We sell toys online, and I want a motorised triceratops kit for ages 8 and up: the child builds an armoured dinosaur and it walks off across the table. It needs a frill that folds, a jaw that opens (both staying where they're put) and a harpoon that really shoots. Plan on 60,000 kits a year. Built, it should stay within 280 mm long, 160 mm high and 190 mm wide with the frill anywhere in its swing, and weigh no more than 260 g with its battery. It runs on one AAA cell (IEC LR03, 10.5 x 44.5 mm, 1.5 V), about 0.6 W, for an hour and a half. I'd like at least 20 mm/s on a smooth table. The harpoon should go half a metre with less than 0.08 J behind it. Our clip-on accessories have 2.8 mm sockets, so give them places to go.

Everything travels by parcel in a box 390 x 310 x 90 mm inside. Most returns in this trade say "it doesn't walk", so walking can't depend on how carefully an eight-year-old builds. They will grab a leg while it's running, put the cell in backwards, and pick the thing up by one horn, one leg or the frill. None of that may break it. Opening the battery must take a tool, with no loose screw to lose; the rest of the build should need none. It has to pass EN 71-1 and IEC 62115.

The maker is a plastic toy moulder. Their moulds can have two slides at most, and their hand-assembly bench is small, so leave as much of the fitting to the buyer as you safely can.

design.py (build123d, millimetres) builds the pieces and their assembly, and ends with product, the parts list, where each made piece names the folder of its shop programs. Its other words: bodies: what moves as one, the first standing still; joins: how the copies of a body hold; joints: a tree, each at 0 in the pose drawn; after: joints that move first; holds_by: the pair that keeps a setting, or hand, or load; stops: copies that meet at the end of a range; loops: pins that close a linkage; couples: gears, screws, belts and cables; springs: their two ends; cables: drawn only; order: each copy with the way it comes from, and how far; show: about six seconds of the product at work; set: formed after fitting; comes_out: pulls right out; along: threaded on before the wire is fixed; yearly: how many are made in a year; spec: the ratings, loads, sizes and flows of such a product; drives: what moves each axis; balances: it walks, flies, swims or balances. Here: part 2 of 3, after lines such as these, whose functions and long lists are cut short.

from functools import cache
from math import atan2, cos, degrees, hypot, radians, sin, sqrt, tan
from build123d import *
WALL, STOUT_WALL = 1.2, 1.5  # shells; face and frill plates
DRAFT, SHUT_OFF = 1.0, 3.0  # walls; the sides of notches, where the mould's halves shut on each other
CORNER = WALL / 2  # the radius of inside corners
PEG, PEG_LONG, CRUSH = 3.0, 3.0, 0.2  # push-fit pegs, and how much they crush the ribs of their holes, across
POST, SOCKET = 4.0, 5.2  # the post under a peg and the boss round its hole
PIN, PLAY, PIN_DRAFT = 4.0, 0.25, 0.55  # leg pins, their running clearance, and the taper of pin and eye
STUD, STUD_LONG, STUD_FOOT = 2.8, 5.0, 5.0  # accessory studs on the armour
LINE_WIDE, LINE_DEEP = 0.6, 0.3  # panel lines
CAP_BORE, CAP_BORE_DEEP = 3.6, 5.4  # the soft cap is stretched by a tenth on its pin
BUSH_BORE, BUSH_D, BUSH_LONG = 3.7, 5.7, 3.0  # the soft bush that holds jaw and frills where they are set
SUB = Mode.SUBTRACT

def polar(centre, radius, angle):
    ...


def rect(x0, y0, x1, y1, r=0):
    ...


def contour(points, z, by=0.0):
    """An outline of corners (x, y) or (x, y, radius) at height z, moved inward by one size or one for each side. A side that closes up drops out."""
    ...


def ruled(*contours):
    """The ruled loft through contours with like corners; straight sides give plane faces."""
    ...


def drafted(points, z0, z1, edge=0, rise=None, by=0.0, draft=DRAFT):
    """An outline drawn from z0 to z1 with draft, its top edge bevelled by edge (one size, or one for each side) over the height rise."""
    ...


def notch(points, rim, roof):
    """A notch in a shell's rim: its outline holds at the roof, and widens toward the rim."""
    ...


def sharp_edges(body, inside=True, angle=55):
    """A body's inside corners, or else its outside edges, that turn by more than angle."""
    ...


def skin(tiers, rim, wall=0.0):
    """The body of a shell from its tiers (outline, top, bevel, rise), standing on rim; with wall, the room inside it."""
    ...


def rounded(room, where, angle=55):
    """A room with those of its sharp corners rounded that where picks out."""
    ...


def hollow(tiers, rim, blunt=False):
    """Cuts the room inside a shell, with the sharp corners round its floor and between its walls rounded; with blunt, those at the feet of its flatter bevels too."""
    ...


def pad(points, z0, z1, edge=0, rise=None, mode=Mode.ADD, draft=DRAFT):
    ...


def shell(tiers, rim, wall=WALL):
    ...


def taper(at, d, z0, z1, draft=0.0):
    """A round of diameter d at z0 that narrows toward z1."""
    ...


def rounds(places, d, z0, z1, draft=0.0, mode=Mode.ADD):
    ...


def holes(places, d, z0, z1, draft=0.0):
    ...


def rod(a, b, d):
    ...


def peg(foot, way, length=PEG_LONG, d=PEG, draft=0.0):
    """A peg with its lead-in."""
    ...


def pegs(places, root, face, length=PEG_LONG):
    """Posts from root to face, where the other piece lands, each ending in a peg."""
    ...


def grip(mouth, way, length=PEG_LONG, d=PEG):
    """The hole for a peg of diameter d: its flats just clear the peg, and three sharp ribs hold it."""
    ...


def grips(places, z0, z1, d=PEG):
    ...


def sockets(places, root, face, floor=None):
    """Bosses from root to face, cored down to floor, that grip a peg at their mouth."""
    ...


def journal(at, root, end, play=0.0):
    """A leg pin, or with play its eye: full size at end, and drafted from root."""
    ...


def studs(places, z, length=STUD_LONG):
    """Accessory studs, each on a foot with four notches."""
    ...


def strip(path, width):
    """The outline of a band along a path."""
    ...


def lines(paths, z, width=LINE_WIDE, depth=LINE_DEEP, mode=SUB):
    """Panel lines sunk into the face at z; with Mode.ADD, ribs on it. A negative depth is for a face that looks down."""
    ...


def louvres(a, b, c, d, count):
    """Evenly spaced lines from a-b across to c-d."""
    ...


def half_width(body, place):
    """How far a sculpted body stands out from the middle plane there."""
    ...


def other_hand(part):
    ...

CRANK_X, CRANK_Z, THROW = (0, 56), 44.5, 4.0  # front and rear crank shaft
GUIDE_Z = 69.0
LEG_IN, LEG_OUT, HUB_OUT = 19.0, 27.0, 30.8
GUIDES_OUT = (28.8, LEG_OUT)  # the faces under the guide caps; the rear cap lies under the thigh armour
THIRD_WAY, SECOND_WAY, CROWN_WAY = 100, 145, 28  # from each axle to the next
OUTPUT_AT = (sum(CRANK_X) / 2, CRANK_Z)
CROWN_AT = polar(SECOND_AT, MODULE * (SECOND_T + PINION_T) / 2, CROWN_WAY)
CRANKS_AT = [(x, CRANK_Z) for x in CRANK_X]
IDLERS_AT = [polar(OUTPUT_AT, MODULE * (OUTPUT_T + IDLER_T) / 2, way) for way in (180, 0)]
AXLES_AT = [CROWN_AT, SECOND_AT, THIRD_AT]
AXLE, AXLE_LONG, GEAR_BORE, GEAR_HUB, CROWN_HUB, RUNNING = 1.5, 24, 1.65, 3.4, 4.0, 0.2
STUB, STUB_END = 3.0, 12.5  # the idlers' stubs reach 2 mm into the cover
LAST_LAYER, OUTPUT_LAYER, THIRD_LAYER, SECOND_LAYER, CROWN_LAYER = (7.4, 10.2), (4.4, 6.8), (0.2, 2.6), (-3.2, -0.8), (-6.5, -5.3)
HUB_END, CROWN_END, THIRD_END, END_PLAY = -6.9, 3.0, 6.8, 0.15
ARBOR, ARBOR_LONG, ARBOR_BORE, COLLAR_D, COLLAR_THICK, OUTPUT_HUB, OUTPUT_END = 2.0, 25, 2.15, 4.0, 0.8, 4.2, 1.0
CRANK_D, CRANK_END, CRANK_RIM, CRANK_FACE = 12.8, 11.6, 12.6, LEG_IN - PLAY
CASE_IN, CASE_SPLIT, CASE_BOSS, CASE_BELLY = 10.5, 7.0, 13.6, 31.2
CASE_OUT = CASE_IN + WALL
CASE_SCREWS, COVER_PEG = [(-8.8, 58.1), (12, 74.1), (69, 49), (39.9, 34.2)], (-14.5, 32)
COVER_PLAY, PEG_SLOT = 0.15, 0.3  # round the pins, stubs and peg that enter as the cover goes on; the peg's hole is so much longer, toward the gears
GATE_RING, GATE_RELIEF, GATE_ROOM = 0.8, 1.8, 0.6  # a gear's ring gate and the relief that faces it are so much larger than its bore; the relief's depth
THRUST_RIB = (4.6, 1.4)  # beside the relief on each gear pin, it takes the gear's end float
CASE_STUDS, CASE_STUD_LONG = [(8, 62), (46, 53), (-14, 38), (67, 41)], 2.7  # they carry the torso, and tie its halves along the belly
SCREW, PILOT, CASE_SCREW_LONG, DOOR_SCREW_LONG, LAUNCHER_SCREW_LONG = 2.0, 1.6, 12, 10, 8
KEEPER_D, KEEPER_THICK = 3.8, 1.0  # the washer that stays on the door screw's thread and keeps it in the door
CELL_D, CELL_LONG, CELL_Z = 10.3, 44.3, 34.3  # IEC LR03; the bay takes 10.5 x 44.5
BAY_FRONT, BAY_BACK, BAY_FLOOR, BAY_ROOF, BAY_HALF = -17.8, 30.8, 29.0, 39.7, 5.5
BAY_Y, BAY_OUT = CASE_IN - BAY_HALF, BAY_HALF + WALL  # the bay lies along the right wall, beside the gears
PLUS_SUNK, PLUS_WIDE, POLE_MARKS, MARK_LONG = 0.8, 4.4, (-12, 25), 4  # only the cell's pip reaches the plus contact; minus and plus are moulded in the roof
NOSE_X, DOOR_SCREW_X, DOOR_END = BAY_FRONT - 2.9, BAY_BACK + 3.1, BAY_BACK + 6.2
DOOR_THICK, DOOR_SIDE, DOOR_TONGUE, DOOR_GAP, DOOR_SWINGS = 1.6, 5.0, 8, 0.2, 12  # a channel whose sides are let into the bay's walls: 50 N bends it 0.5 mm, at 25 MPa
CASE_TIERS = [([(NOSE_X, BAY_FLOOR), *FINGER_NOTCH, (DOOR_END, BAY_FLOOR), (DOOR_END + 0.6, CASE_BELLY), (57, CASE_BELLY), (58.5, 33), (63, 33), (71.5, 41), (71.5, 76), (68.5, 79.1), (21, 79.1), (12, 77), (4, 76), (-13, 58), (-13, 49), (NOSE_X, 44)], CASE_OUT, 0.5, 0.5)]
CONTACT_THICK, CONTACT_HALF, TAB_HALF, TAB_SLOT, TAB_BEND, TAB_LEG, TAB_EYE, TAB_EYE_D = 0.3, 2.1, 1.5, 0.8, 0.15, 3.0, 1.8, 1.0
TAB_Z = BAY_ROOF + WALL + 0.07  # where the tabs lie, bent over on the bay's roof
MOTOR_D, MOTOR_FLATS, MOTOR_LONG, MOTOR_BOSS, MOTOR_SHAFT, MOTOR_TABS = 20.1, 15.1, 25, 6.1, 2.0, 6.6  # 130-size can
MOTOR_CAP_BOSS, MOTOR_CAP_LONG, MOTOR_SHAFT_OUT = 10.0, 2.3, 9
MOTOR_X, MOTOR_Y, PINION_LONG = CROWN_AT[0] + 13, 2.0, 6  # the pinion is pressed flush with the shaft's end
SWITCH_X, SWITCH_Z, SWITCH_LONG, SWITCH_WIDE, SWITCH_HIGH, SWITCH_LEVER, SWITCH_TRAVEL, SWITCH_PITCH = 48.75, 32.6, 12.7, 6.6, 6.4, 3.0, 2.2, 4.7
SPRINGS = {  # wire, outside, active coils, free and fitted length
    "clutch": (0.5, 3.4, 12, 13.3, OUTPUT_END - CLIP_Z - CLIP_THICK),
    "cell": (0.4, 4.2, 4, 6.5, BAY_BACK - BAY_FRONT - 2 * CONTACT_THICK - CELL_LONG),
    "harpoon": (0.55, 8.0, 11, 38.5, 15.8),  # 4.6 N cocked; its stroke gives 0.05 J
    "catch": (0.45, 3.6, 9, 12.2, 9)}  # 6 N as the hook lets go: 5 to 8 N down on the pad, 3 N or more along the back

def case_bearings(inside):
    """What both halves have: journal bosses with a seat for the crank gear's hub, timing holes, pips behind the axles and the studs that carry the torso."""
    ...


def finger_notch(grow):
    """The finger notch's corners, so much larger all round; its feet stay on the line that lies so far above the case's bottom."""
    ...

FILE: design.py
def make_drive_cover():
    floor, motor_z, inside = CASE_IN + 0.5, CROWN_AT[1], LAST_LAYER[1] + END_PLAY
    with BuildPart() as cover:
        shell(CASE_TIERS, CASE_SPLIT)
        for place, d, end in zip(AXLES_AT, (3.7, 3.7, 3.3), (CROWN_END, CROWN_END, THIRD_END)):
            thrust, mouth = end + END_PLAY, end + END_PLAY + GATE_ROOM
            rounds([place], d, floor, mouth, 0.6)
            pad(strip([polar(place, way * THRUST_RIB[0] / 2, THIRD_WAY + 90) for way in (1, -1)], THRUST_RIB[1]), thrust, floor, draft=-0.6)
            holes([place], GEAR_BORE + GATE_RELIEF, thrust, mouth)
        rounds([OUTPUT_AT, *IDLERS_AT], 6.6, floor, inside)
        rounds(IDLERS_AT, 6.4, CASE_OUT - 0.5, CASE_BOSS, 3)
        holes(IDLERS_AT, STUB + RUNNING + GATE_RELIEF, inside, inside + GATE_ROOM)
        holes(IDLERS_AT, STUB + COVER_PLAY, inside, STUB_END + END_PLAY)
        rounds(CASE_SCREWS, 4.5, floor, CASE_SPLIT, 0.6)
        holes(CASE_SCREWS, SCREW + 0.3, CASE_SPLIT, CASE_OUT, 0.6)
        pegs([COVER_PEG], floor, CASE_SPLIT, PEG_LONG - 0.2)
        for x in MOTOR_X + 4, MOTOR_X + 16:  # ribs that hold the motor in its seats
            pad(rect(x - 0.7, motor_z - 6, x + 0.7, motor_z + 6), floor, MOTOR_FLATS / 2 - MOTOR_Y, draft=0.6)
        pad(rect(SWITCH_X - 5, SWITCH_Z + 0.3, SWITCH_X - 2.5, SWITCH_Z + 2), floor, SWITCH_WIDE / 2 + 0.05, draft=0.6)
        pad(rect(SWITCH_X - 5, CASE_BELLY + 0.8, SWITCH_X - 2.5, SWITCH_Z + 1), floor, CASE_SPLIT, draft=0.6)
        case_bearings(inside)
        holes(AXLES_AT, AXLE + COVER_PLAY, AXLE_LONG / 2 + 0.3, CROWN_END, -0.55)
        for place, end in zip(AXLES_AT, (CROWN_END, CROWN_END, THIRD_END)):
            holes([place], AXLE + 0.8, end + END_PLAY + GATE_ROOM, end + END_PLAY + GATE_ROOM + 0.6, 30)
        holes([OUTPUT_AT], ARBOR_BORE + 0.6, inside, inside + 0.4, 45)
    return cover.part


def make_cell_door():
    """Drawn from above, its inner face on z = 0. An ear on each side closes the finger notch."""
    (a, _), (b, ear), (c, _), (d, _) = finger_notch(-DOOR_GAP)
    ear, back = ear - BAY_FLOOR, BAY_BACK - PLUS_SUNK - 0.5
    step = (b - a) * DOOR_SIDE / ear
    outline = [(BAY_FRONT + 0.5, 0), (BAY_FRONT + 0.8, DOOR_SIDE), (a + step, DOOR_SIDE), (b, ear), (c, ear), (d - step, DOOR_SIDE), (back - 1.2, DOOR_SIDE), (back, 0)]
    with BuildPart() as door:
        pad(rect(BAY_FRONT + 0.3, -BAY_OUT, DOOR_END, BAY_OUT), 0, -DOOR_THICK)
        for way in 1, -1:
            add(ruled(*[[(x, way * (y + lean * z * tan(radians(0.6))), z) for x, z in outline] for y, lean in ((BAY_HALF - 0.1, 1), (BAY_OUT, -1))]))
        fillet(sharp_edges(door.part).filter_by(Axis.X), CORNER)
        pad(rect(BAY_FRONT - 1.4, -DOOR_TONGUE / 2, BAY_FRONT + 2, DOOR_TONGUE / 2), 0, WALL)  # tongue
        holes([(DOOR_SCREW_X, 0)], SCREW + 0.3, 0, -DOOR_THICK)
        lines(louvres((20, -4), (20, 4), (26, -4), (26, 4), 4), -DOOR_THICK, 0.9, -0.3, Mode.ADD)  # thumb grip
    return door.part


def make_door_washer():
    with BuildPart() as washer:
        rounds([(0, 0)], KEEPER_D, 0, KEEPER_THICK)
        holes([(0, 0)], PILOT, 0, KEEPER_THICK)
    return washer.part


TAB_STRAIGHT = TAB_Z - TAB_BEND - CELL_Z
TAB_FLAT = TAB_STRAIGHT + radians(90) * (TAB_BEND + CONTACT_THICK / 2)  # where the bend ends in the blank


def contact_outline(end=TAB_FLAT + TAB_LEG):
    """About the cell's axis: the plate and its solder tab."""
    shoulder = BAY_ROOF - CELL_Z
    half = [(CONTACT_HALF, -3.3, 0.8), (CONTACT_HALF, shoulder, 0.3), (TAB_HALF, shoulder, 0.15), (TAB_HALF, end, 0)]
    return half + [(-x, y, r) for x, y, r in half[::-1]]


def contact_blank():
    with BuildPart() as blank:
        pad(contact_outline(), 0, CONTACT_THICK, draft=0)
        holes([(0, TAB_FLAT + TAB_EYE)], TAB_EYE_D, 0, CONTACT_THICK)
    return blank.part


def make_cell_contact():
    """As fitted: the tab is pushed through the roof of the bay and bent over."""
    start = CONTACT_THICK + TAB_BEND
    with BuildPart() as contact:
        pad(contact_outline(TAB_STRAIGHT), 0, CONTACT_THICK, draft=0)
        revolve(contact.faces().sort_by(Axis.Y)[-1], Axis((0, TAB_STRAIGHT, start), (1, 0, 0)), 90)
        extrude(contact.faces().sort_by(Axis.Z)[-1], TAB_LEG, (0, 0, 1))
        add(rod((0, TAB_STRAIGHT, start + TAB_EYE), (0, TAB_STRAIGHT + 1, start + TAB_EYE), TAB_EYE_D), mode=SUB)
    return contact.part


def coil_spring(name):
    wire, outer, _, _, fitted = SPRINGS[name]
    with BuildPart() as spring:
        rounds([(0, 0)], outer, 0, fitted)
        holes([(0, 0)], outer - 2 * wire, 0, fitted)
    return spring.part


def make_clutch_spring():
    return coil_spring("clutch")


def make_cell_spring():
    return coil_spring("cell")


def make_harpoon_spring():
    return coil_spring("harpoon")


def make_catch_spring():
    return coil_spring("catch")


def make_motor():
    with BuildPart() as motor:
        for less, top, length in (0, 0, MOTOR_LONG - 5), (1, 5 - MOTOR_LONG, 5):  # can and end cap
            with BuildSketch(Plane.XY.offset(top)):
                Circle((MOTOR_D - less) / 2)
                Rectangle(MOTOR_D, MOTOR_FLATS - less, mode=Mode.INTERSECT)
            extrude(amount=-length)
        fillet(motor.faces().sort_by(Axis.Z)[-1].edges(), 0.9)
        rounds([(0, 0)], MOTOR_BOSS, 0, 1.6)
        rounds([(0, 0)], MOTOR_CAP_BOSS, -MOTOR_LONG, -MOTOR_LONG - MOTOR_CAP_LONG)
        holes([(0, 0)], MOTOR_SHAFT + 0.04, 1.6, -2.6)
        with Locations(*[(x, 0, -MOTOR_LONG - 1.5) for x in (-MOTOR_TABS, MOTOR_TABS)]):
            Box(0.4, 2, 3)
    return motor.part


def make_motor_shaft():
    with BuildPart() as shaft:
        add(peg((0, 0, -2.5), (0, 0, 1), MOTOR_SHAFT_OUT + 2.5, MOTOR_SHAFT))
    return shaft.part


def make_capacitor():
    """A disc with its two leads bent out to the motor's tags."""
    with BuildPart() as capacitor:
        rounds([(0, 0)], 4, 0, 2)
        fillet(capacitor.edges(), 0.7)
        add(rod((0.2 - MOTOR_TABS, 0, 1.6), (MOTOR_TABS - 0.2, 0, 1.6), 0.5))
    return capacitor.part


def make_switch_body():
    """Its lever side on z = 0, the tags above."""
    with BuildPart() as body:
        pad(rect(-SWITCH_LONG / 2, -SWITCH_WIDE / 2, SWITCH_LONG / 2, SWITCH_WIDE / 2), 0, SWITCH_HIGH, draft=0)
        Box(SWITCH_LEVER + SWITCH_TRAVEL, SWITCH_LEVER + 0.2, 2, mode=SUB)
        with Locations(*[(x, 0, SWITCH_HIGH + 1.2) for x in (-SWITCH_PITCH, 0, SWITCH_PITCH)]):
            Box(1.2, 0.4, 2.4)
    return body.part


def make_switch_lever():
    with BuildPart() as lever:
        pad(rect(-SWITCH_LEVER / 2, -SWITCH_LEVER / 2, SWITCH_LEVER / 2, SWITCH_LEVER / 2), 0.95, -5, draft=0)
    return lever.part


def make_cell():
    with BuildPart() as cell:
        rounds([(0, 0)], CELL_D, 0, CELL_LONG - 1.2)
        chamfer(cell.edges().filter_by(GeomType.CIRCLE), 0.4)
        rounds([(0, 0)], 3.7, CELL_LONG - 1.2, CELL_LONG)
    return cell.part


def make_gear_pin():
    with BuildPart() as pin:
        rounds([(0, 0)], AXLE, 0, AXLE_LONG)
        chamfer(pin.edges().filter_by(GeomType.CIRCLE), 0.15)
    return pin.part


def tapping_screw(length):
    with BuildPart() as screw:
        with BuildSketch(Plane.XZ):
            Polygon((0, -length), (0.2, -length), (SCREW / 2, 1.6 - length), (SCREW / 2, 0), (1.9, 0), (1.9, 0.96), (1.3, 1.66), (0, 1.66), align=None)
        revolve(axis=Axis.Z)
        lines([[(-1, 0), (1, 0)], [(0, -1), (0, 1)]], 1.66, 0.5, 0.9)
    return screw.part


def make_case_screw():
    return tapping_screw(CASE_SCREW_LONG)


def make_door_screw():
    return tapping_screw(DOOR_SCREW_LONG)


def make_launcher_screw():
    return tapping_screw(LAUNCHER_SCREW_LONG)


# ---------------------------------------------------------------- torso
TORSO_OUT, CHEST_OUT = 15.5, 10.5
TAIL_AT, TAIL_TILT = (76.5, 37.5), 11
RUMP = [polar(TAIL_AT, reach, 90 - TAIL_TILT) for reach in (-6, 44.5)]  # the wall that the tail hangs on
CHEST = [(-22.8, 42), (-27, 32.3), (-26.8, 29.6)]
BELLY = [(-14, 28.3), (-3, 25), (10, 25), (26, 27), (40, 30.5), *RUMP]
BACK_Z, SPINE_Z = 79.3, 96.5
TORSO_TIERS = [
    ([*CHEST[1:], *BELLY, (81, 84), (80.5, 89.5), (71, 91), (61, SPINE_Z), (13, SPINE_Z), (9.5, 93), (9.5, BACK_Z), (-21, BACK_Z), (-26, 74), (-27, 52), (-26.4, 43), (-23.2, 41)], CHEST_OUT, 1, 1),
    ([*CHEST, *BELLY, (14, 81.2), (8, 78.8), (-19, 78.8), (-23, 73)], TORSO_OUT, [1.6, 1.6, 2, 3, 3, 3, 2.5, *[1.2] * 8], 2.4)]
TORSO_POSTS = [(-19.5, 50.7), (54.5, 84.5), (74, 85), (71, 35.5)]
NECK_Z, NECK_OUT, NECK_PEGS = (55.1, 72.9), 8.3, [(-19, 59), (-19, 69)]
BARREL_Z, BARREL_R, BARREL_PEGS = 85.5, 6.0, (15, 34)
FLANK_PEGS, HIP_PEG, RAIL_PEG = [(18, 92), (28, 92)], (49.5, 92.4), (56, 91.3)
DRUM_AT, DRUM_D, DRUM_OUT = (63.3, 88.5), 14.4, 17.0
RAIL_HALF, RAIL_FROM, RAIL_TO, CATCH_HALF, CATCH_SLOT = 2.1, 46.6, 66, 1.6, 27
TAIL_RAIL_HIGH, TAIL_NECK = 30, 2.0
VALVE_AT, GAUGE_AT = (-25, 46), (-16, 38.5)


def torso_notches():
    return [notch(outline, -0.1, roof) for outline, roof in (
        (rect(NOSE_X - 0.3, 22, SWITCH_X + 10, 33.4), CASE_OUT + 0.7),  # for the cell door and the switch
        (rect(-28, NECK_Z[0], -24, NECK_Z[1]), NECK_OUT + 0.1),
        (rect(9.2, BARREL_Z - BARREL_R + 0.2, 12, BARREL_Z + BARREL_R - 0.1), BARREL_R + 0.2),
        ([(CATCH_SLOT, 94), (59.5, 94), (59.5, 94.3), (RAIL_TO + 0.15, 91), (RAIL_TO + 0.15, 99), (CATCH_SLOT, 99)], RAIL_HALF + 0.1),
        (strip([polar(polar(TAIL_AT, -1, -TAIL_TILT), reach, 90 - TAIL_TILT) for reach in (-0.05, TAIL_RAIL_HIGH + 0.05)], 4), TAIL_NECK + 0.1))]


def torso_frame(pegged):
    inner, narrow = TORSO_OUT - WALL, CHEST_OUT - WALL
    guides = [(x, GUIDE_Z) for x in CRANK_X]
    with BuildPart() as frame:
        add(skin(TORSO_TIERS, 0))
        fillet(sharp_edges(frame.part).filter_by(Plane.XY).filter_by(lambda edge: edge.length > 3), CORNER - 0.1)  # the step from chest to side, clear of the flank plate
        holes([DRUM_AT], DRUM_D + 1.1, CHEST_OUT, TORSO_OUT + 0.1, -DRAFT)  # room round the hip drum and its gate
        rounds([VALVE_AT], 6.9, 0, 17, DRAFT)
        rounds([GAUGE_AT], 5, TORSO_OUT - 1, 17, DRAFT)
        pad([(-28.8, 45.5), (-28.8, 37.5), (-25.5, 35), (-22.5, 42), (-25, 47)], 0, 2.4, 0.8)  # breastbone
        hollow(TORSO_TIERS, 0)
        holes([VALVE_AT], 3.9, 0, 14.6, DRAFT)
        holes([VALVE_AT], 4.6, 17.1, 16, 3)
        lines([[polar(VALVE_AT, 2.6, angle), polar(VALVE_AT, -2.6, angle)] for angle in (45, 135)], 16, 0.9, 0.8, Mode.ADD)
        holes([GAUGE_AT], 3.2, 17.1, 16.2, 3)
        lines([[(-21.5, 48), (-9, 49.5)], [(-21.5, 44.8), (-9, 46)], [(-21.5, 42), (-17.8, 39.8)], [(-14, 37), (-6, 35.5), (3, 33)], [(-19, 54), (-20.3, 59), (-20.3, 65), (-18, 70)]], TORSO_OUT - 0.9, 1.3, 1.8, Mode.ADD)  # pipes
        for rib in [(24, 68), (25, 55), (21, 42), (12, 30.5)], [(32, 66), (34, 53), (31, 41), (23, 31.5)], [(40, 62), (42, 52), (40, 41), (35, 34)]:
            pad(strip(rib, 3.6), TORSO_OUT - 0.8, TORSO_OUT + 2.2, 0.9)
        vents = louvres((34, 71.2), (34, 75), (44, 71.2), (44, 75), 5)
        lines(vents + louvres((3.5, 58), (7.5, 58), (3.5, 53), (7.5, 53), 3) + [[(33, 67.9), (44, 67.4)], [(64, 56), (72, 58), (75, 72), (66, 76)]], TORSO_OUT)
        holes([(x, y - 1.5) for (x, y), _ in vents[:3]], 1.1, TORSO_OUT, TORSO_OUT - LINE_DEEP, 15)
        lines(louvres((-25.6, 53), (-22.3, 53), (-25.6, 60.4), (-22.3, 60.4), 3), CHEST_OUT, 2, 1.2, Mode.ADD)  # ribs of the throat
        pad([(40.5, 84.6), (45, 84.6), (44.5, 89), (41, 94.3), (36.6, 94.3), (36.6, 90.4)], CHEST_OUT - 0.5, CHEST_OUT + 1.6, 1)  # spine cover
        pad(strip([(45.5, 85.6), (50.5, 86.2)], 3.2), CHEST_OUT - 0.5, CHEST_OUT + 2.2, 1)  # ram to the hip drum
        pad(strip([(49, 86), (55.6, 86.8)], 1.8), CHEST_OUT - 0.5, CHEST_OUT + 1.4, 0.5)
        rounds(guides, 7, TORSO_OUT - 0.5, CRANK_FACE, DRAFT)
        rounds(guides, 14, inner + 0.2, inner - 0.7, 45)  # the wall is thicker under the guide pins
        for place, out in zip(guides, GUIDES_OUT):
            add([journal(place, CRANK_FACE, out + PLAY), peg((*place, out + PLAY), (0, 0, 1), CAP_BORE_DEEP, PIN, PIN_DRAFT)])
        holes(guides, 4, inner - 0.8, CRANK_FACE - 2, DRAFT)
        holes(CRANKS_AT, CRANK_D + 1, inner - 1, CRANK_FACE, DRAFT)
        sockets(CASE_STUDS, inner + 0.3, CASE_OUT + 0.1)
        sockets(NECK_PEGS, inner + 0.5, NECK_OUT, inner)
        through = [*FLANK_PEGS, HIP_PEG, DRUM_AT, *[(x, BARREL_Z) for x in BARREL_PEGS]]
        rounds(through, SOCKET, narrow + 0.3, CHEST_OUT - PEG_LONG, 0.6)
        grips(through, CHEST_OUT - PEG_LONG, CHEST_OUT)
        sockets([RAIL_PEG], narrow + 0.3, RAIL_HALF, narrow)
        for post in TORSO_POSTS:
            root = (inner if post[1] < BACK_Z else narrow) + 0.3
            pegs([post], root, 0) if pegged else sockets([post], root, 0, root - 0.3)
        if pegged:  # a web ties the lowest post to the belly
            x, y = TORSO_POSTS[-1]
            pad(rect(x - 1, y - 2.6, x + 1, y), inner + 0.3, 0, [-0.8, 0, 0, 0], inner + 0.3, draft=0.6)
        add(torso_notches(), mode=SUB)
    return frame.part


def make_torso_frame_left():
    return torso_frame(pegged=True)


def make_torso_frame_right():
    return other_hand(torso_frame(pegged=False))


LEG_CLEAR = 1.0  # between the flank plate and the front leg, which passes over it and rocks on its pins
FLANK_RIM, FLANK_UPPER, FLANK_FACE = CHEST_OUT, 15.5, LEG_IN - LEG_CLEAR
FLANK_TIERS = [
    ([(35.5, 99.5), (29.5, 103.5), (13, 104.5), (10.5, 97.5), (5.5, 90), (5.5, 84), (33, 84), (33, 91)], FLANK_UPPER, [3, 3.5, 1.5, 1.5, 0.5, 0.5, 1.5, 2], 3.5),
    ([(-15, 85.5), (-19, 80.5), (-16.5, 74.5), (18, 75.5), (19, 72.5), (26, 71), (35, 76.5), (45, 78.5), (44.3, 83.5), (39, 83.5), (34, 90.8), (22, 91), (11.5, 89), (-4, 86)], FLANK_FACE, [1, 1, 0.4, 0.4, 0.4, 0.4, 0.4, 0.4, 0.6, 1, 2.4, 2.4, 2.4, 1.5], 2)]


def flank_notch():
    """Over the torso's side."""
    return notch([(-25, 65), (50, 65), (50, 81.4), (13.5, 81.4), (7.5, 79), (-25, 79)], FLANK_RIM - 0.1, TORSO_OUT + 0.1)


@cache
def make_flank_plate_left():
    with BuildPart() as plate:
        shell(FLANK_TIERS, FLANK_RIM)
        add(flank_notch(), mode=SUB)
        pad(rect(22, 60, 27, 70), TORSO_OUT, FLANK_FACE, mode=SUB)
        studs([(26.5, 83)], FLANK_FACE, 6)
        rounds([(33, 82.5), (20, 81)], 2.8, FLANK_FACE - 0.5, FLANK_FACE + 1, 15)
        lines([[(x, 90), (x, 96)] for x in (16, 23.5)], FLANK_UPPER, 2.6, 1.4, Mode.ADD)
        lines([[(-10, 81), (0, 82.5), (12, 79.5)]], FLANK_FACE)
        pegs(FLANK_PEGS, FLANK_UPPER - 1, FLANK_RIM)
    return plate.part


def make_flank_plate_right():
    return other_hand(make_flank_plate_left())


HIP_RIM, HIP_FACE, HIP_STUD_X = RAIL_HALF + 0.2, CHEST_OUT + WALL, 67.8
HIP_OUTLINE = [(45.8, 90), (54, 90), (60, 94), (71, 90.5), (74.8, 90.5), (74.3, 94), (61, 100), (52, 100.4)]


def hip_notches():
    """Over the spine and round the drum."""
    spine = [(40, 85), (80, 85), (80, 89.7), (71, 91.1), (61, SPINE_Z), (40, SPINE_Z)]
    return [notch(spine, HIP_RIM - 0.1, CHEST_OUT), taper(DRUM_AT, DRUM_D + 0.8, HIP_FACE + 0.1, HIP_RIM - 0.1, -SHUT_OFF)]


@cache
def make_hip_plate_left():
    with BuildPart() as plate:
        pad(HIP_OUTLINE, HIP_RIM, HIP_FACE, [0.3, 0.3, 0.3, 0.3, 0.3, 1, 1, 0.6], 1)
        add(hip_notches(), mode=SUB)
        add(peg((HIP_STUD_X, 95.8, HIP_RIM), (0, 1, 0), 5.7, STUD))
        pegs([HIP_PEG], CHEST_OUT + 0.5, CHEST_OUT)
    return plate.part


def make_hip_plate_right():
    return other_hand(make_hip_plate_left())


def make_hip_drum():
    with BuildPart() as drum:
        rounds([(0, 0)], DRUM_D, CHEST_OUT, DRUM_OUT, DRAFT)
        chamfer(drum.edges().group_by(Axis.Z)[-1], 0.5)
        holes([(0, 0)], DRUM_D - 2 * WALL, CHEST_OUT, DRUM_OUT - 2, DRAFT)
        holes([(0, 0)], DRUM_D - 3.4, DRUM_OUT, DRUM_OUT - 0.4, 20)
        lines([[polar((0, 0), 2.2, 30 * k), polar((0, 0), 4.6, 30 * k)] for k in range(12)], DRUM_OUT - 0.4, 0.7, 0.5)
        pegs([(0, 0)], DRUM_OUT - 1.8, CHEST_OUT)
    return drum.part


def make_spine_rail():
    outline = [(RAIL_FROM, 94.3), (53, 94.3), (53, 89), (59, 89), (59, 94.5), (RAIL_TO, 94.5), (RAIL_TO, 99), (63, 100.3), (RAIL_FROM, 99.3)]
    with BuildPart() as rail:
        for way in 1, -1:
            pad(outline, 0, way * RAIL_HALF, 0.3)
            add(peg((*RAIL_PEG, way * RAIL_HALF), (0, 0, way)))
        add([rod((51, 99, 0), (51, 101.6, 0), 3.9), peg((51, 101, 0), (0, 1, 0), 3.6, STUD)])
    return rail.part


# ---------------------------------------------------------------- tail: x along its underside, z up from it
TAIL_HALF, TAIL_TAPER, TAIL_LEAN, TAIL_LONG = 14.5, 0.17, 0.27, 68
TAIL_HIGH, TAIL_KINK, TAIL_FALLS = 37.5, 47, (0.6, 0.32)  # the ridge falls steeply, then gently
TAIL_STUDS = (5, 44, 60)
TAIL_SLITS, SLIT_FROM, SLIT_DEEP = (37.6, 39.3, 41), 8.6, 1.0  # in the third scale; they run out upward
TAIL_PEGS = (16, 36)
TAIL_SCALES = [(1, 15), (12, 30), (27, 45), (42, 57), (54, 69.8)]
SCALE_FRONT, SCALE_BACK = 1.5, 2.7  # how far a scale stands off the tail
TAIL_EDGE = [(-5, 31), (10, 27), (14.5, 20), (25.5, 10.2), (28, 10.5), (29, 16.5), (39.5, 4.8), (42.5, 4.8), (44, 8.6), (48, 6.5), (58, 3.6), (64, 2.2), (78, 2.2)]
TAIL_SPIKES = [([(13, 8.6), (15, 14.6), (44, 14.6), (44, 13.4), (27, 7.2)], 10), ([(36, 6), (38, 9.6), (61.5, 9), (61.5, 7.9), (50, 4.2)], 3.6), ([(56, 3.6), (57, 5.6), (72, 4), (72, 2.9), (64, 2)], 2.6)]


def tail_ridge(x):
    return TAIL_HIGH - TAIL_FALLS[0] * min(x, TAIL_KINK) - TAIL_FALLS[1] * max(x - TAIL_KINK, 0)


def tail_wedge(x0, x1, grow0=0.0, grow1=None, base=0.0, draft=DRAFT):
    """The tail's roof shape between x0 and x1, grown by so much at each end."""
    grow1 = grow0 if grow1 is None else grow1
    grow = lambda x: grow0 + (grow1 - grow0) * (x - x0) / (x1 - x0)
    spot = lambda x, z, side: (x, side * (TAIL_HALF - TAIL_TAPER * x - TAIL_LEAN * z + grow(x)), z)
    top = lambda x, side: spot(x, tail_ridge(x) + 1.15 * grow(x), side)
    lean = lambda x: (tail_ridge(x) - base) * tan(radians(draft))
    stations = [(x0, x0 + lean(x0))] + [(TAIL_KINK, TAIL_KINK)] * (x0 < TAIL_KINK < x1) + [(x1, x1 - lean(x1))]
    return ruled(*[[spot(low, base, -1), spot(low, base, 1), top(high, 1), top(high, -1)] for low, high in stations])


def make_tail_frame():
    with BuildPart() as tail:
        add(tail_wedge(0.1, TAIL_LONG))
        for plan, high in TAIL_SPIKES:
            top = lambda x: high + (1.2 - high) * (x - plan[0][0]) / (plan[2][0] - plan[0][0])
            for side in 1, -1:
                flat = [(x, side * y) for x, y in plan]
                add(ruled(contour(flat, 0), [(c[0].X, c[0].Y, top(c[0].X)) for c in contour(flat, 0, 0.25)]))
        pad([(66, -1.6), (73.5, -0.6), (73.5, 0.6), (66, 1.6)], 0, 2, 0.2)
        for x in 8, 14:  # ribs down each side
            for side in 1, -1:
                add(ruled(*[[(x + a, side * (TAIL_HALF - TAIL_TAPER * x - TAIL_LEAN * z + b), z) for a, b in ((-w, -1), (w, -1), (w, 0.7), (-w, 0.9))] for z, w in ((0, 1.2), (19, 0.8))]))
        seats = [drafted(rect(x - 2.7, -12, x + 2.7, 12), tail_ridge(x) + 3, tail_ridge(x) - 5) for x in TAIL_PEGS]
        add(rounded(tail_wedge(0.1 + WALL, TAIL_LONG - 10, -WALL, base=-1).cut(*seats), lambda edge: edge.center().Z > 0), mode=SUB)
        pad(rect(-2.8, -TAIL_NECK, 1.2, TAIL_NECK), 0, TAIL_RAIL_HIGH, draft=0.6)  # T-rail
        pad(rect(-3.5, -4.5, -WALL - 0.2, 4.5), 0, TAIL_RAIL_HIGH, draft=0.6)
        fillet(sharp_edges(tail.part).filter_by_position(Axis.X, -2, 1).filter_by(lambda edge: edge.length > TAIL_RAIL_HIGH - 1), CORNER / 2)  # clear of the edges of the torso's slot
        for x in TAIL_PEGS:
            grips([(x, 0)], tail_ridge(x) - 5, tail_ridge(x) + 2)
    return tail.part


def under_tail_armour():
    """The room for the tail frame, and all that lies below the armour's edge."""
    with BuildPart() as below:
        with BuildSketch(Plane.XZ):
            Polygon(*TAIL_EDGE[::-1], (-8, -5), (78, -5), align=None)
        extrude(amount=30, both=True)
    return [tail_wedge(-3, TAIL_LONG + 0.8, 0.05, base=-3, draft=SHUT_OFF), below.part]


def make_tail_armour():
    with BuildPart() as armour:
        add([tail_wedge(x0, x1, SCALE_FRONT, SCALE_BACK if x1 < TAIL_LONG else 1.7, -2) for x0, x1 in TAIL_SCALES])
        for x in TAIL_STUDS:
            rounds([(x, 0)], 4.6, tail_ridge(x) - 1, tail_ridge(x) + 4.6, 3)
            add(peg((x, 0, tail_ridge(x) + 4), (0, 0, 1), 4, STUD))
        start, end = TAIL_SCALES[2]
        for x in TAIL_SLITS:
            flank = TAIL_HALF - TAIL_TAPER * x - TAIL_LEAN * SLIT_FROM + SCALE_FRONT + (SCALE_BACK - SCALE_FRONT) * (x - start) / (end - start)
            for side in 1, -1:
                pad(rect(x - 0.4, side * (flank - SLIT_DEEP), x + 0.4, side * (flank + 1)), SLIT_FROM, SLIT_FROM + 6, mode=SUB, draft=-DRAFT)
        add(under_tail_armour(), mode=SUB)
        add([peg((x, 0, tail_ridge(x) + 1.2), (0, 0, -1), 5.7) for x in TAIL_PEGS])
    return armour.part


# ---------------------------------------------------------------- head
JAW_AT, MOUTH_SLOPE, JAW_OPENS, JAW_HALF, JAW_HUB = (-44, 47.7), 22.7, 20, 7.9, 4.6
JAW_BRAKE = polar(JAW_AT, (JAW_HUB + BUSH_D) / 2 - 0.25, MOUTH_SLOPE + 115)  # a bush on a post rubs on the jaw's hub
JAW_ROWS = [(-31.5, 2, 2.2), (-29.5, 3.4, 5.2), (-25, 4.9, 8.4), (-20, 5.8, 9.3), (-13, 6.8, 8.2), (-6, 7.6, 7.2), (0, JAW_HALF, 5.8), (5.5, JAW_HALF, 2.8)]  # along the mouth, half width, depth
JAW_HOLLOW = [(-28.5, 3.3, 5.4), *JAW_ROWS[2:-2], (-3.5, 7.7, 6.6)]
JAW_RIVETS = [(-19.2, -2.6), (-16.5, -3.4), (-13.8, -4.2)]  # drawn out toward the lip
LIP = [polar(JAW_AT, -reach, MOUTH_SLOPE) for reach in (33, 23, 11, 5)]
SKULL_OUT = 10.0
SKULL_TIERS = [
    ([*LIP[::2], (-50, 50), (-50, 64), (-55, 62.5), (-66, 58.5), (-73, 55.5), (-78.5, 50), (-78.5, 40)], 3.6, 1, 1),
    ([LIP[1], LIP[3], (-46, 50), (-46, 62), (-55, 61), (-65, 56), (-70, 48)], 6.4, [0.3, 0.3, 0.3, 1.5, 1.5, 2, 2], 2),
    ([LIP[2], LIP[3], (-47.5, 43.3), (-42, 42.3), (-35, 43.8), (-29.4, 47.2), (-27.6, 52.8), (-26.6, 78.6), (-39, 78.6), (-42, 75), (-49, 74), (-52.5, 69), (-55, 61)], SKULL_OUT, [0.5, 0.3, 0.3, 0.3, 0.3, 0.5, 0.5, 1.5, 1.5, 2, 2, 1, 1.5], 1.6),
    (rect(-36, NECK_Z[0], -15.5, NECK_Z[1]), NECK_OUT, 0, 0)]
SKULL_POSTS, JAW_STOP = [(-61.5, 48), (-33, 64)], (4.6, 2)
EYE_AT, EYE_D = (-48.8, 65), 5.0
CHEEK_PANEL = [(-32, 57.3), (-29, 56.9), (-29.3, 53.5), (-30.6, 53), (-33.5, 55)]

SKULL_STITCHES = [[(-40.4, 64), (-39.8, 65.3)], [(-39.2, 66), (-38.5, 66.9)], [(-37.7, 67.6), (-36.3, 68.6)]]
NOSE_AT, NOSE_WAY = (-77.5, 53.6), 135  # the horns stand along this line, and the face armour goes on over them
NOSE_SEATS = [(0, 0), (14.5, -3), (21.5, -8)]  # large horn, small horn, face armour: across that line and along it
TANG_WIDE, TANG_THICK, TANG_EYES = 5.6, 2.8, (6.3, 9.5)  # each horn's tang lies between the skull's halves, with a peg through its eye
HORN_SLOT = (-7.1, 18.7, 2.35)  # in the face armour: from and to across the nose line, and half width
NOSE_DIR = Vector(*polar((0, 0), 1, NOSE_WAY))
LARGE_HORN = [(-81.5, 49.6, -73.5, 57.6, 4.2), (-85.8, 52.9, -79, 61, 4), (-90, 56.8, -85, 63.8, 3.3), (-94, 62.3, -90.3, 66.9, 2.4), (-96.5, 69.6, -95.2, 70.4, 1)]  # front edge, back edge, thickness
SMALL_HORN = [(-67.8, 59, -62.4, 64.4, 3.8), (-71.3, 62.3, -66.3, 67.1, 3.5), (-74.8, 66.6, -71, 69.8, 2.5), (-76.5, 72.2, -75.2, 73, 1)]


def nose_seat(k, along=0.0):
    across, reach = NOSE_SEATS[k]
    return Vector(*polar(polar(NOSE_AT, across, NOSE_WAY - 90), reach + along, NOSE_WAY))


def nose_pin(length=PEG_LONG + 1.2):
    return grip(nose_seat(2, -PEG_LONG - 0.2), NOSE_DIR, length)


def nose_strip(k, start, end, width):
    return strip([tuple(nose_seat(k, along))[:2] for along in (start, end)], width)


def tang_eye(k):
    return tuple(nose_seat(k, -TANG_EYES[k]))[:2]


def by_jaw(along, up, turn=0):
    """A place so far along the mouth from the jaw's pins and above it, with the jaw opened by turn."""
    return polar(polar(JAW_AT, along, MOUTH_SLOPE + turn), up, MOUTH_SLOPE + turn + 90)


def jaw_notch():
    return notch([by_jaw(-5.8, -9), by_jaw(7.8, -9), by_jaw(6.8, 2.8), by_jaw(-5.8, 2.8)], -0.1, JAW_HALF + 0.3)


def skull(pegged):
    inner, cheek = SKULL_OUT - WALL, TANG_THICK / 2 + 0.05
    with BuildPart() as half:
        add(skin(SKULL_TIERS, 0))
        corners = sharp_edges(half.part).filter_by(lambda edge: edge.length > 8)
        fillet(corners.filter_by(Plane.XY).group_by(Axis.Z)[1] + corners.sort_by(Axis.X).filter_by(Plane.XY, reverse=True)[-2:], CORNER)  # the step behind the snout, and the neck's root
        hollow(SKULL_TIERS, 0, blunt=True)
        add(jaw_notch(), mode=SUB)
        rounds([by_jaw(*JAW_STOP, JAW_OPENS)], 2 * JAW_STOP[1], inner + 0.3, 5)
        rounds([JAW_AT] + [JAW_BRAKE] * pegged, SOCKET, inner + 0.3, JAW_HALF + RUNNING)
        holes([JAW_AT], PEG + RUNNING, JAW_HALF, SKULL_OUT)
        if pegged:
            add(peg((*JAW_BRAKE, JAW_HALF + RUNNING), (0, 0, -1), BUSH_LONG + 0.3, PIN))
        with BuildSketch(Plane.XY.offset(SKULL_OUT - 1)):
            with Locations(EYE_AT):
                SlotOverall(9.2, 7.6, rotation=35)
        extrude(amount=1.7, taper=5)
        holes([EYE_AT], EYE_D + 0.6, SKULL_OUT + 0.8, SKULL_OUT, 5)
        rounds([EYE_AT], SOCKET, inner + 0.3, SKULL_OUT - PEG_LONG, 0.6)
        grips([EYE_AT], SKULL_OUT - PEG_LONG, SKULL_OUT)
        pad([(-37, 58.5), (-28, 57.5), (-28, 61.5), (-37, 63)], SKULL_OUT - 0.5, SKULL_OUT + 1.4, 0.6)
        pad(CHEEK_PANEL, SKULL_OUT + 0.1, SKULL_OUT - 0.25, mode=SUB, draft=20)
        lines([[(-42.5, 66), (-38, 70), (-30, 70.5)], *SKULL_STITCHES], SKULL_OUT)
        pegs(NECK_PEGS, NECK_OUT - 0.5, NECK_OUT)
        for post, root in zip(SKULL_POSTS, (6.4 - WALL + 0.3, inner + 0.3)):
            pegs([post], root, 0) if pegged else sockets([post], root, 0, root - 0.3)
            fillet(half.edges().filter_by(GeomType.CIRCLE).filter_by(lambda edge: edge.arc_center == Vector(*post, root - 0.3)), CORNER)
        for k, wall in enumerate((SKULL_TIERS[0][1] - WALL, SKULL_TIERS[1][1] - WALL)):  # a notch and a peg for each horn's tang
            pad(nose_strip(k, 1, -TANG_EYES[k], TANG_WIDE + 0.15), -0.1, cheek, mode=SUB)
            if pegged:
                rounds([tang_eye(k)], POST + 0.2, wall + 0.3, cheek, 0.6)
                add(peg((*tang_eye(k), cheek), (0, 0, -1), TANG_THICK + 2.1, PEG, PIN_DRAFT))
            else:
                sockets([tang_eye(k)], wall + 0.3, cheek, min(wall, 3) + WALL + 0.1)
        if pegged:  # the left half carries the whole of the face armour's socket
            add(rod(nose_seat(2), nose_seat(2, -4.4), SOCKET))
            add(drafted(nose_strip(2, -1.6, -4.4, SOCKET), SKULL_OUT, 0, by=-0.15, draft=0.6) & skin(SKULL_TIERS, 0, 0.7).split(Plane.XY))
            add(nose_pin(), mode=SUB)
        else:
            pad(nose_strip(2, 2, -4.6, SOCKET + 0.3), -0.1, SOCKET / 2 + 0.1, [1.5, 0, 1.5, 0], 1.5, SUB)
    return half.part


def make_skull_left():
    return skull(pegged=True)


def make_skull_right():
    return other_hand(skull(pegged=False))


def jaw_hull(rows, wall=0.0):
    """A boat-shaped loft under the mouth; with wall, its hollow."""
    wires = []
    for x, half, deep in rows:
        half, deep, top = half - wall, deep - wall, 0.5 * bool(wall)
        curve = [(x, top, -half), (x, -0.55 * deep, -0.86 * half), (x, -deep, 0), (x, -0.55 * deep, 0.86 * half), (x, top, half)]
        lips = [Vector(0, way, 0.12) * 0.55 * deep for way in (-1, 1)]  # both sides leave the mouth alike
        wires.append(Wire([Edge.make_spline(curve, lips, parameters=[0, 1, 2.6, 4.2, 5.2], scale=False), Edge.make_line(curve[-1], curve[0])]))
    return Solid.make_loft(wires)


def make_jaw():
    """Origin on its pins, x along the mouth."""
    hull = jaw_hull(JAW_ROWS)
    with BuildPart() as jaw:
        add(hull)
        add([rod((x, y, z), (x, 0, z), 1.2) for x, y in JAW_RIVETS for way in (1, -1) for z in [way * (half_width(hull, (x, y)) - 0.3)]])
        add(jaw_hull(JAW_HOLLOW, WALL), mode=SUB)
        for way in 1, -1:
            rounds([(0, 0)], JAW_HUB, way * 5.6, way * JAW_HALF)
            add(peg((0, 0, way * JAW_HALF), (0, 0, way), SKULL_OUT - JAW_HALF))
    return jaw.part


def make_eye():
    with BuildPart() as eye:
        add(ruled(*[[(*polar((0, 0), r, 45 * k + 22.5), z) for k in range(8)] for r, z in ((EYE_D / 2, 0), (EYE_D / 2 - 0.05, 0.7), (1.2, 1.6))]))
        add(peg((0, 0, 0), (0, 0, -1), PEG_LONG - 0.2))
    return eye.part


def nose_horn(rows, seat, barb, ripples=()):
    sections = []
    for x0, y0, x1, y1, thick in rows:
        chord = Vector(x1 - x0, y1 - y0)
        plane = Plane(((x0 + x1) / 2, (y0 + y1) / 2, 0), x_dir=chord, z_dir=(-chord.Y, chord.X, 0))
        sections.append(Face(Wire.make_ellipse(chord.length / 2, thick / 2, plane)))
    with BuildPart() as horn:
        loft(sections)
        tang = nose_strip(seat, 0.3, -TANG_EYES[seat] - TANG_WIDE / 2, TANG_WIDE)
        pad([(*corner, r) for corner, r in zip(tang, (0, 1.8, 1.8, 0))], -TANG_THICK / 2, TANG_THICK / 2, draft=0)
        holes([tang_eye(seat)], PEG - CRUSH, -TANG_THICK / 2, TANG_THICK / 2)
        pad(barb, -3, 3, mode=SUB, draft=0)
        for path in ripples:
            add([drafted(strip(path, 0.8), way * 2.5, way * 1.5, draft=3) for way in (1, -1)], mode=SUB)
    return horn.part


def make_large_nose_horn():
    return nose_horn(LARGE_HORN, 0, [(-88.9, 67), (-88.9, 65), (-83.5, 63.5), (-83.5, 67)], louvres((-78.8, 54.8), (-76, 57.6), (-81, 56.6), (-78.2, 59.4), 3))


def make_small_nose_horn():
    return nose_horn(SMALL_HORN, 1, [(-69.9, 70.5), (-69.9, 68.2), (-66, 67.4), (-66, 70.5)])


# Face armour: level sections, each a height, the x of its point, and its half widths a tenth and a third of the way back, and at the back.
FACE_BACK = -34  # the forehead is flat between the brows, so that both sides draw
FACE_ROWS = [(28, -74.5, 3.3, 6, 13), (34, -80.6, 4.2, 7.1, 15.2), (40, -84, 4.9, 8.1, 16.8), (47, -85, 5.4, 8.8, 17.8), (53, -82.8, 5.4, 9.1, 18), (59, -78, 5.3, 9.3, 17.7),
             (63.3, -70.5, 6, 9.9, 17), (66.5, -63.3, 7.6, 11, 16.4), (70, -59.8, 9.2, 11.9, 15.8), (73.5, -58, 9.6, 12, 15.2), (77, -55.8, 9.2, 11.8, 14.6)]
FACE_EDGE = [(-90, 31.6), (-77.8, 31.6), (-75.6, 33.2), (-73.5, 38.6, 9), (-63, 44.8, 22), (-48, 46.5), (-49, 53.5), (-43, 54), (-38.6, 63.2, 1.6), (-42, 63.6), (-48, 60.4, 6), (-55.2, 60.6), (-55, 66, 6), (-42, 75), (-42, 76), (-90, 75)]
CHEEK_BAND = [(-67.4, 50.8), (-64.5, 50.5), (-58.4, 52.4), (-47, 54), (-37, 52), (-37, 66), (-58, 62)]
BROW_BLADE = [(-68.4, 49.2), (-59, 56.7), (-53.3, 57.6), (-52.6, 57), (-47.6, 57.6), (-47.2, 58.7), (-44.4, 59.6), (-45.2, 60.8), (-47, 66), (-38, 78), (-52, 78), (-57, 69.5), (-65.7, 57)]
FACE_BEADS = [[(-85, 38.4), (-81.3, 38.6), (-78.8, 40.2), (-76.3, 40.4), (-72.5, 39.2)], [(-74, 39.6), (-68.5, 42.6), (-61.5, 45.5), (-55, 46.6), (-47, 47.3)]]
NOSTRILS = [[(-74.5, 49.5), (-71, 54.8), (-65.8, 58)], [(-74.7, 44.6), (-73.3, 48.8), (-69, 52.2)], [(-72.3, 42.6), (-71.8, 45), (-70.4, 47.6)]]
FACE_SLITS = [[(-76, 55), (-75, 56.7)], [(-73.8, 59.6), (-72.6, 58.5)], [(-69.8, 61), (-68.2, 61.8)], [(-64.5, 63.7), (-63.2, 64.6)]]
BROW_SLITS = [[(-53.3, 72), (-50.3, 71.8)], [(-53.2, 70.6), (-51, 70.5)], [(-54.2, 74.2), (-54.4, 72.4)]]
CHEEK_SEAMS = [[(-44.4, 58.2), (-45, 55)]]
FACE_RIVETS = [(-82.3, 47), (-81.9, 44.7), (-81.5, 42.3), (-77.6, 42.2), (-60.3, 47.6), (-57.8, 48.1)]


def face_hull(less=0.0):
    """The face armour's body, less so much all round."""
    wires = []
    for k, (y, tip, near, far, back) in enumerate(FACE_ROWS):
        below, above = FACE_ROWS[max(k - 1, 0)], FACE_ROWS[min(k + 1, len(FACE_ROWS) - 1)]
        point = tip + less * hypot(1, (above[1] - below[1]) / (above[0] - below[0]))
        steps, widths = (1, 2, 3.6, 6.5), (0.55 * (near - 0.75 * less), near - 0.75 * less, far - 0.85 * less, back - 0.9 * less)
        half = [(point + (FACE_BACK + less - point) * (t / steps[-1]) ** 2, z) for t, z in zip(steps, widths)]
        curve = [(x, y, -z) for x, z in half[::-1]] + [(point, y, 0)] + [(x, y, z) for x, z in half]
        wires.append(Wire([Edge.make_spline(curve, parameters=[-t for t in steps[::-1]] + [0, *steps]), Edge.make_line(curve[-1], curve[0])]))
    return Solid.make_loft(wires)


def face_openings():
    """The slot for both nose horns and the notch between the brows, drawn along the nose line."""
    across = lambda k: Plane(nose_seat(k), x_dir=(*polar((0, 0), 1, NOSE_WAY - 90), 0), z_dir=NOSE_DIR).location
    start, end, half = HORN_SLOT
    return [across(0) * drafted(rect(start, -half, end, half, 1.8), 9, -5, draft=-DRAFT), across(2) * drafted([(3.3, 0), (6, -2), (10, -7), (22, -7), (22, 7), (10, 7), (6, 2)], -6, 14)]


def make_face_armour():
    hull, both = face_hull(), lambda points: [drafted(points, 0, way * 20) for way in (1, -1)]
    with BuildPart() as face:
        add(hull)
        for way in 1, -1:
            add([rod((*place, way), (*place, way * (half_width(hull, place) + 0.6)), 1.2) for place in FACE_RIVETS])
        for proud, outlines in (0.4, [strip(path, 1.1) for path in FACE_BEADS]), (0.55, [CHEEK_BAND]), (1.1, [BROW_BLADE]):
            add([drafted(outline, 3 * way * (proud > 0.4), 20 * way, draft=0.6) & face_hull(-proud) for outline in outlines for way in (1, -1)])
        for paths, wide, floor in (NOSTRILS, 1.3, 0.45), (FACE_SLITS, 0.7, 0.3), (CHEEK_SEAMS, 0.7, -0.25), (BROW_SLITS, 0.7, -0.7):
            add([drafted(strip(path, wide), way * 2, way * 16, by=0.1, draft=-0.6) - face_hull(floor) for path in paths for way in (1, -1)], mode=SUB)
        add(face_hull(STOUT_WALL), mode=SUB)
        left, right = both(FACE_EDGE)
        add(left + right, mode=Mode.INTERSECT)
        add(face_openings(), mode=SUB)
        add([Solid.make_cone(POST / 2, POST / 2 + 0.1, 9, Plane(nose_seat(2), z_dir=NOSE_DIR)) & face_hull(0.7), peg(nose_seat(2), -NOSE_DIR)])
    return face.part


# ---------------------------------------------------------------- launcher: origin on the barrel's axis, z up
MUZZLE_X, MUZZLE_R, BORE_R = -46, 8.5, 4.5
CUP_X, CHAMBER, BREECH_X = -43.2, (-41, -0.5), 46
SHAFT, SHANK, NECK, SLIDING = 6.0, 4.8, 3.1, 0.3  # the harpoon before and behind its shoulder and in its notch, and its play
STROKE, OVERTRAVEL, FLIGHT = 18, 0.8, 50
NOTCH_LONG, NOTCH_RAMP, GUIDE_LONG, PLUNGER_LONG = 4, 1.8, 8, 6.5  # guide and plunger are longer than the notch, and funnelled, so that it cannot drop over them
PLUNGER_X = CHAMBER[0] + 0.1 + STROKE
FRILL_AT, FRILL_SWEEP, FRILL_FOLDS = (-41, 18.5), 32, 45
BRACKET, KNUCKLE = 6.0, 3.8  # each frill's tongue rocks between two cheeks
TONGUE_HALF, TONGUE_BACK, TONGUE_ARM, TONGUE_HUB = 3.5, 4.2, 7, 5.6
BARREL_JOINS, BREECH_SCREW = [(-32.6, 15), (-32.6, -15)], (48.6, 0)  # the screw holds the halves against the catch spring
CREST_PEGS, CARRIER_PEGS, SADDLE_Z = (-35, -26), (-10, 2), 9
CATCH_X, CATCH_TURNS, CATCH_PIN, NOTCH_X, CATCH_SPRING_X, CATCH_SEAT = 27, 10, 2.4, 16.5, 38, -4
CATCH_HEEL = (CATCH_SPRING_X - CATCH_X + 3, CATCH_SEAT + SPRINGS["catch"][4])  # from its pins
CATCH_LUG, SPRING_SPIGOT = (16.8, 2, 3.9), 2.4  # the lug that stops the catch both ways: its end, underside and top
BARREL_PROFILE = [(MUZZLE_X - 0.3, 0), (MUZZLE_X, MUZZLE_R), (-42, MUZZLE_R), (-40.3, BARREL_R), (BREECH_X, BARREL_R), (BREECH_X + 0.3, 0)]


def round_about_x(profile, angle=360):
    """A body of revolution from (x, radius) pairs that start and end on the axis."""
    return Solid.revolve(Face(Wire.make_polygon([(x, r, 0) for x, r in profile])), angle, Axis.X)


def frill_plane(side, sweep=FRILL_SWEEP):
    """Of the left (-1) or right (1) frill: x outward from its hinge, y up."""
    out = Vector(sin(radians(sweep)), side * cos(radians(sweep)), 0)
    return Plane((FRILL_AT[0], side * FRILL_AT[1], 0), x_dir=out, z_dir=out.cross(Vector(0, 0, 1)))


def by_hinge(along, behind, sweep=FRILL_SWEEP):
    """A place on the launcher's right side, so far along the frill and behind it."""
    return polar(polar(FRILL_AT, along, 90 - sweep), behind, -sweep)


def tongue_room(side):
    """The gap between the cheeks. Its back is a wedge, whose two faces end the frill's swing."""
    back = TONGUE_BACK + 0.04
    wedge = [by_hinge(-TONGUE_ARM - 1, back, FRILL_SWEEP - FRILL_FOLDS), by_hinge(0, back / cos(radians(FRILL_FOLDS / 2)), FRILL_SWEEP - FRILL_FOLDS / 2), by_hinge(TONGUE_ARM + 0.9, back)]
    outline = [(x, side * y) for x, y in [*wedge, by_hinge(TONGUE_ARM + 2, 2), (-47, 26), (-47, 15.4), (-43.2, 15.4), (-43.2, 11.2), (-41, 9.9), (-37.5, 9.8)]]
    high, drafts = TONGUE_HALF + RUNNING, [0.6] * 2 + [SHUT_OFF] * 4 + [0.6] * 4  # the stops, the open sides, the inner walls
    return ruled(contour(outline, 0), contour(outline, high, [high * tan(radians(draft)) for draft in drafts]))


def barrel_half(upper):
    knuckles = [(FRILL_AT[0], side * FRILL_AT[1]) for side in (1, -1)]
    bracket = [(-40.6, 4), (-40.6, 8.2), (-44.2, 10.5), (-44.3, 17), by_hinge(2, 2.6), by_hinge(TONGUE_ARM + 0.5, 2.6), by_hinge(TONGUE_ARM + 0.5, 7), (-29.8, 19), (-29.8, 12.5), (-34, 8.5), (-34, 4)]
    front, rear, guide_end, slot_end = (SHAFT + SLIDING) / 2, (SHANK + SLIDING) / 2, CHAMBER[1] + GUIDE_LONG, CATCH_X + CATCH_LUG[0] - 1.2
    with BuildPart() as half:
        add(round_about_x(BARREL_PROFILE, 180))
        for side in 1, -1:
            pad([(x, side * y) for x, y in bracket], 0, BRACKET)
        rounds(knuckles, 2 * KNUCKLE + 0.1, 0, BRACKET + BUSH_LONG * upper, 0.6)
        add([tongue_room(side) for side in (1, -1)], mode=SUB)
        pad(rect(BREECH_X - 1, -2.2, BREECH_SCREW[0] + 2.2, 2.2), 0, LAUNCHER_SCREW_LONG - 1.4 if upper else PEG_LONG)
        add(round_about_x([(MUZZLE_X - 1, 0), (MUZZLE_X - 1, MUZZLE_R - 1.2), (CUP_X - 0.3, MUZZLE_R - 1.2), (CUP_X, front), (CHAMBER[0], front), (CHAMBER[0] + 0.1, BORE_R), (CHAMBER[1] - 0.1, BORE_R),
                           (CHAMBER[1], rear + 0.6), (CHAMBER[1] + 0.8, rear), (guide_end - 2, rear), (guide_end, rear + 1.2), (guide_end + 0.1, BORE_R), (BREECH_X - WALL - 0.2, BORE_R), (BREECH_X - WALL, 0)]), mode=SUB)
        for side in 1, -1:  # bearings of the catch
            add(drafted(rect(CATCH_X - 2.6, side * (CATCH_HALF + 0.2), CATCH_X + 2.6, side * BARREL_R), BARREL_R, 0) & round_about_x(BARREL_PROFILE, 180))
        add(rod((CATCH_X, -4.2, 0), (CATCH_X, 4.2, 0), CATCH_PIN + PLAY), mode=SUB)
        holes(knuckles, PIN + RUNNING + 0.05, BRACKET, TONGUE_HALF, 0.6)
        holes([(-37, 7.3), (-37, -7.3)], 2.6, BRACKET, 1.5, DRAFT)  # cored against sinking
        holes(BARREL_JOINS, *((2.6, BRACKET, 1.2) if upper else (PEG + 0.4, BRACKET, PEG_LONG)), DRAFT)
        side_pegs = [peg((x, side * (BORE_R + 0.3), 0), (0, side, 0), CHEST_OUT - BORE_R - 0.5) for x in BARREL_PEGS for side in (1, -1)]
        if upper:
            add([drafted(rect(x - 1.65, -8, x + 1.65, 8), 0, 1.6) for x in BARREL_PEGS], mode=SUB)
            pad(rect(slot_end - 0.5, -1.9, BREECH_X - 0.8, 1.9), BORE_R + 0.3, CATCH_LUG[2])  # the catch's rest
            pad(rect(NOTCH_X - 4, -CATCH_HALF - 0.2, slot_end, CATCH_HALF + 0.2), 0, BARREL_R + 1, mode=SUB, draft=0.6)
            holes([(CATCH_SPRING_X, 0)], SPRINGS["catch"][1] + 1.2, 0, BARREL_R + 1, DRAFT)  # room round the catch spring
            holes([BREECH_SCREW], PILOT + 0.05, 0, LAUNCHER_SCREW_LONG - PEG_LONG + 0.6, 0.55)
            add([peg((x, y, 0), (0, 0, -1), PEG_LONG - 0.2) for x, y in BARREL_JOINS])
            saddles = [(x, 0) for x in CREST_PEGS + CARRIER_PEGS]
            rounds(saddles, SOCKET + 0.1, BORE_R + 0.3, SADDLE_Z, 0.6)
            grips(saddles, SADDLE_Z, SADDLE_Z - PEG_LONG - 0.2)
            holes(knuckles, BUSH_D - 0.1, BRACKET, BRACKET + BUSH_LONG)  # cups that squeeze the bushes by a fifth on the frills' pins
        else:
            add(side_pegs)
            grips(BARREL_JOINS, 0, PEG_LONG)
            rounds([(CATCH_SPRING_X, 0)], 4.6, BORE_R + 0.3, -CATCH_SEAT)
            rounds([(CATCH_SPRING_X, 0)], SPRING_SPIGOT, -CATCH_SEAT, -CATCH_SEAT - 2, 5)
            x, z = polar(polar((CATCH_X, 0), CATCH_LUG[0], -CATCH_TURNS), CATCH_LUG[1], 90 - CATCH_TURNS)
            pad(rect(x - 1.1, -1.9, BREECH_X - 0.8, 1.9), BORE_R + 0.3, -z)  # the catch's stop, when pressed
            holes([BREECH_SCREW], SCREW + 0.2, 0, PEG_LONG)
    return half.part


def make_launcher_top():
    return barrel_half(upper=True)


def make_launcher_bottom():
    return other_hand(barrel_half(upper=False))


HARPOON_TIP, HARPOON_TAIL, FIN_SPAN, FIN_HALF, FIN_ROOT = -68.5, 23, 7.5, 0.8, 0.5
SOFT_TIP, SOFT_BACK, SOFT_D, SOFT_ROUND = -71, -63, 10, 2  # the soft nose, which covers the front ends of the fins
HARPOON_HEAD = [(-68.2, 0), (-68, 2.7), (-67.2, 3.5), (SOFT_BACK + 1, 3.5), (SOFT_BACK + 1, 0)]  # the core that the soft nose is bonded to


def make_harpoon():
    heel, waist = CUP_X - OVERTRAVEL - 0.3, NOTCH_X - NOTCH_LONG
    nose = [(HARPOON_TIP, 0), (HARPOON_TIP + 0.1, 0.8), (HARPOON_TIP + 0.7, 1.5), (HARPOON_TIP + 1.5, 2)]  # cut back below, for the soft nose
    with BuildPart() as harpoon:
        add(round_about_x([*nose, (heel - 5, 2), (heel - 2, SHAFT / 2), (PLUNGER_X, SHAFT / 2), (PLUNGER_X, SHANK / 2),
                           (waist, SHANK / 2), (waist + NOTCH_RAMP, NECK / 2), (NOTCH_X, NECK / 2), (NOTCH_X, SHANK / 2), (HARPOON_TAIL - 4.8, SHANK / 2), (HARPOON_TAIL, 1), (HARPOON_TAIL, 0)]))
        with BuildSketch() as fin:
            with BuildLine():
                ThreePointArc((HARPOON_TIP + 0.6, 0.8), (-61, 5.7), (-51, FIN_SPAN))
                Polyline((-51, FIN_SPAN), (-50, 4.6), (-48.6, 4.6), (-48.5, FIN_SPAN - 0.5), (heel - 1.5, FIN_SPAN - 0.5), (heel, FIN_SPAN - 2), (heel, 0), (HARPOON_TIP + 0.6, 0), (HARPOON_TIP + 0.6, 0.8))
            make_face()
            mirror(about=Plane.XZ)
        extrude(fin.sketch, FIN_HALF, both=True)
        blade = extrude(Plane.XZ * fin.sketch, FIN_HALF + 0.1, both=True, mode=Mode.PRIVATE)
        add([blade & drafted(rect(HARPOON_TIP - 1, -FIN_HALF, heel + 1, FIN_HALF), 0, way * (FIN_SPAN + 1), draft=2) for way in (1, -1)])
        fillet(sharp_edges(harpoon.part).filter_by(lambda edge: edge.bounding_box().size.X > 1.5), FIN_ROOT)
        add(rod((HARPOON_TIP - 1, 0, 0), (SOFT_BACK, 0, 0), SOFT_D), mode=SUB)
        add(round_about_x(HARPOON_HEAD))
    return harpoon.part
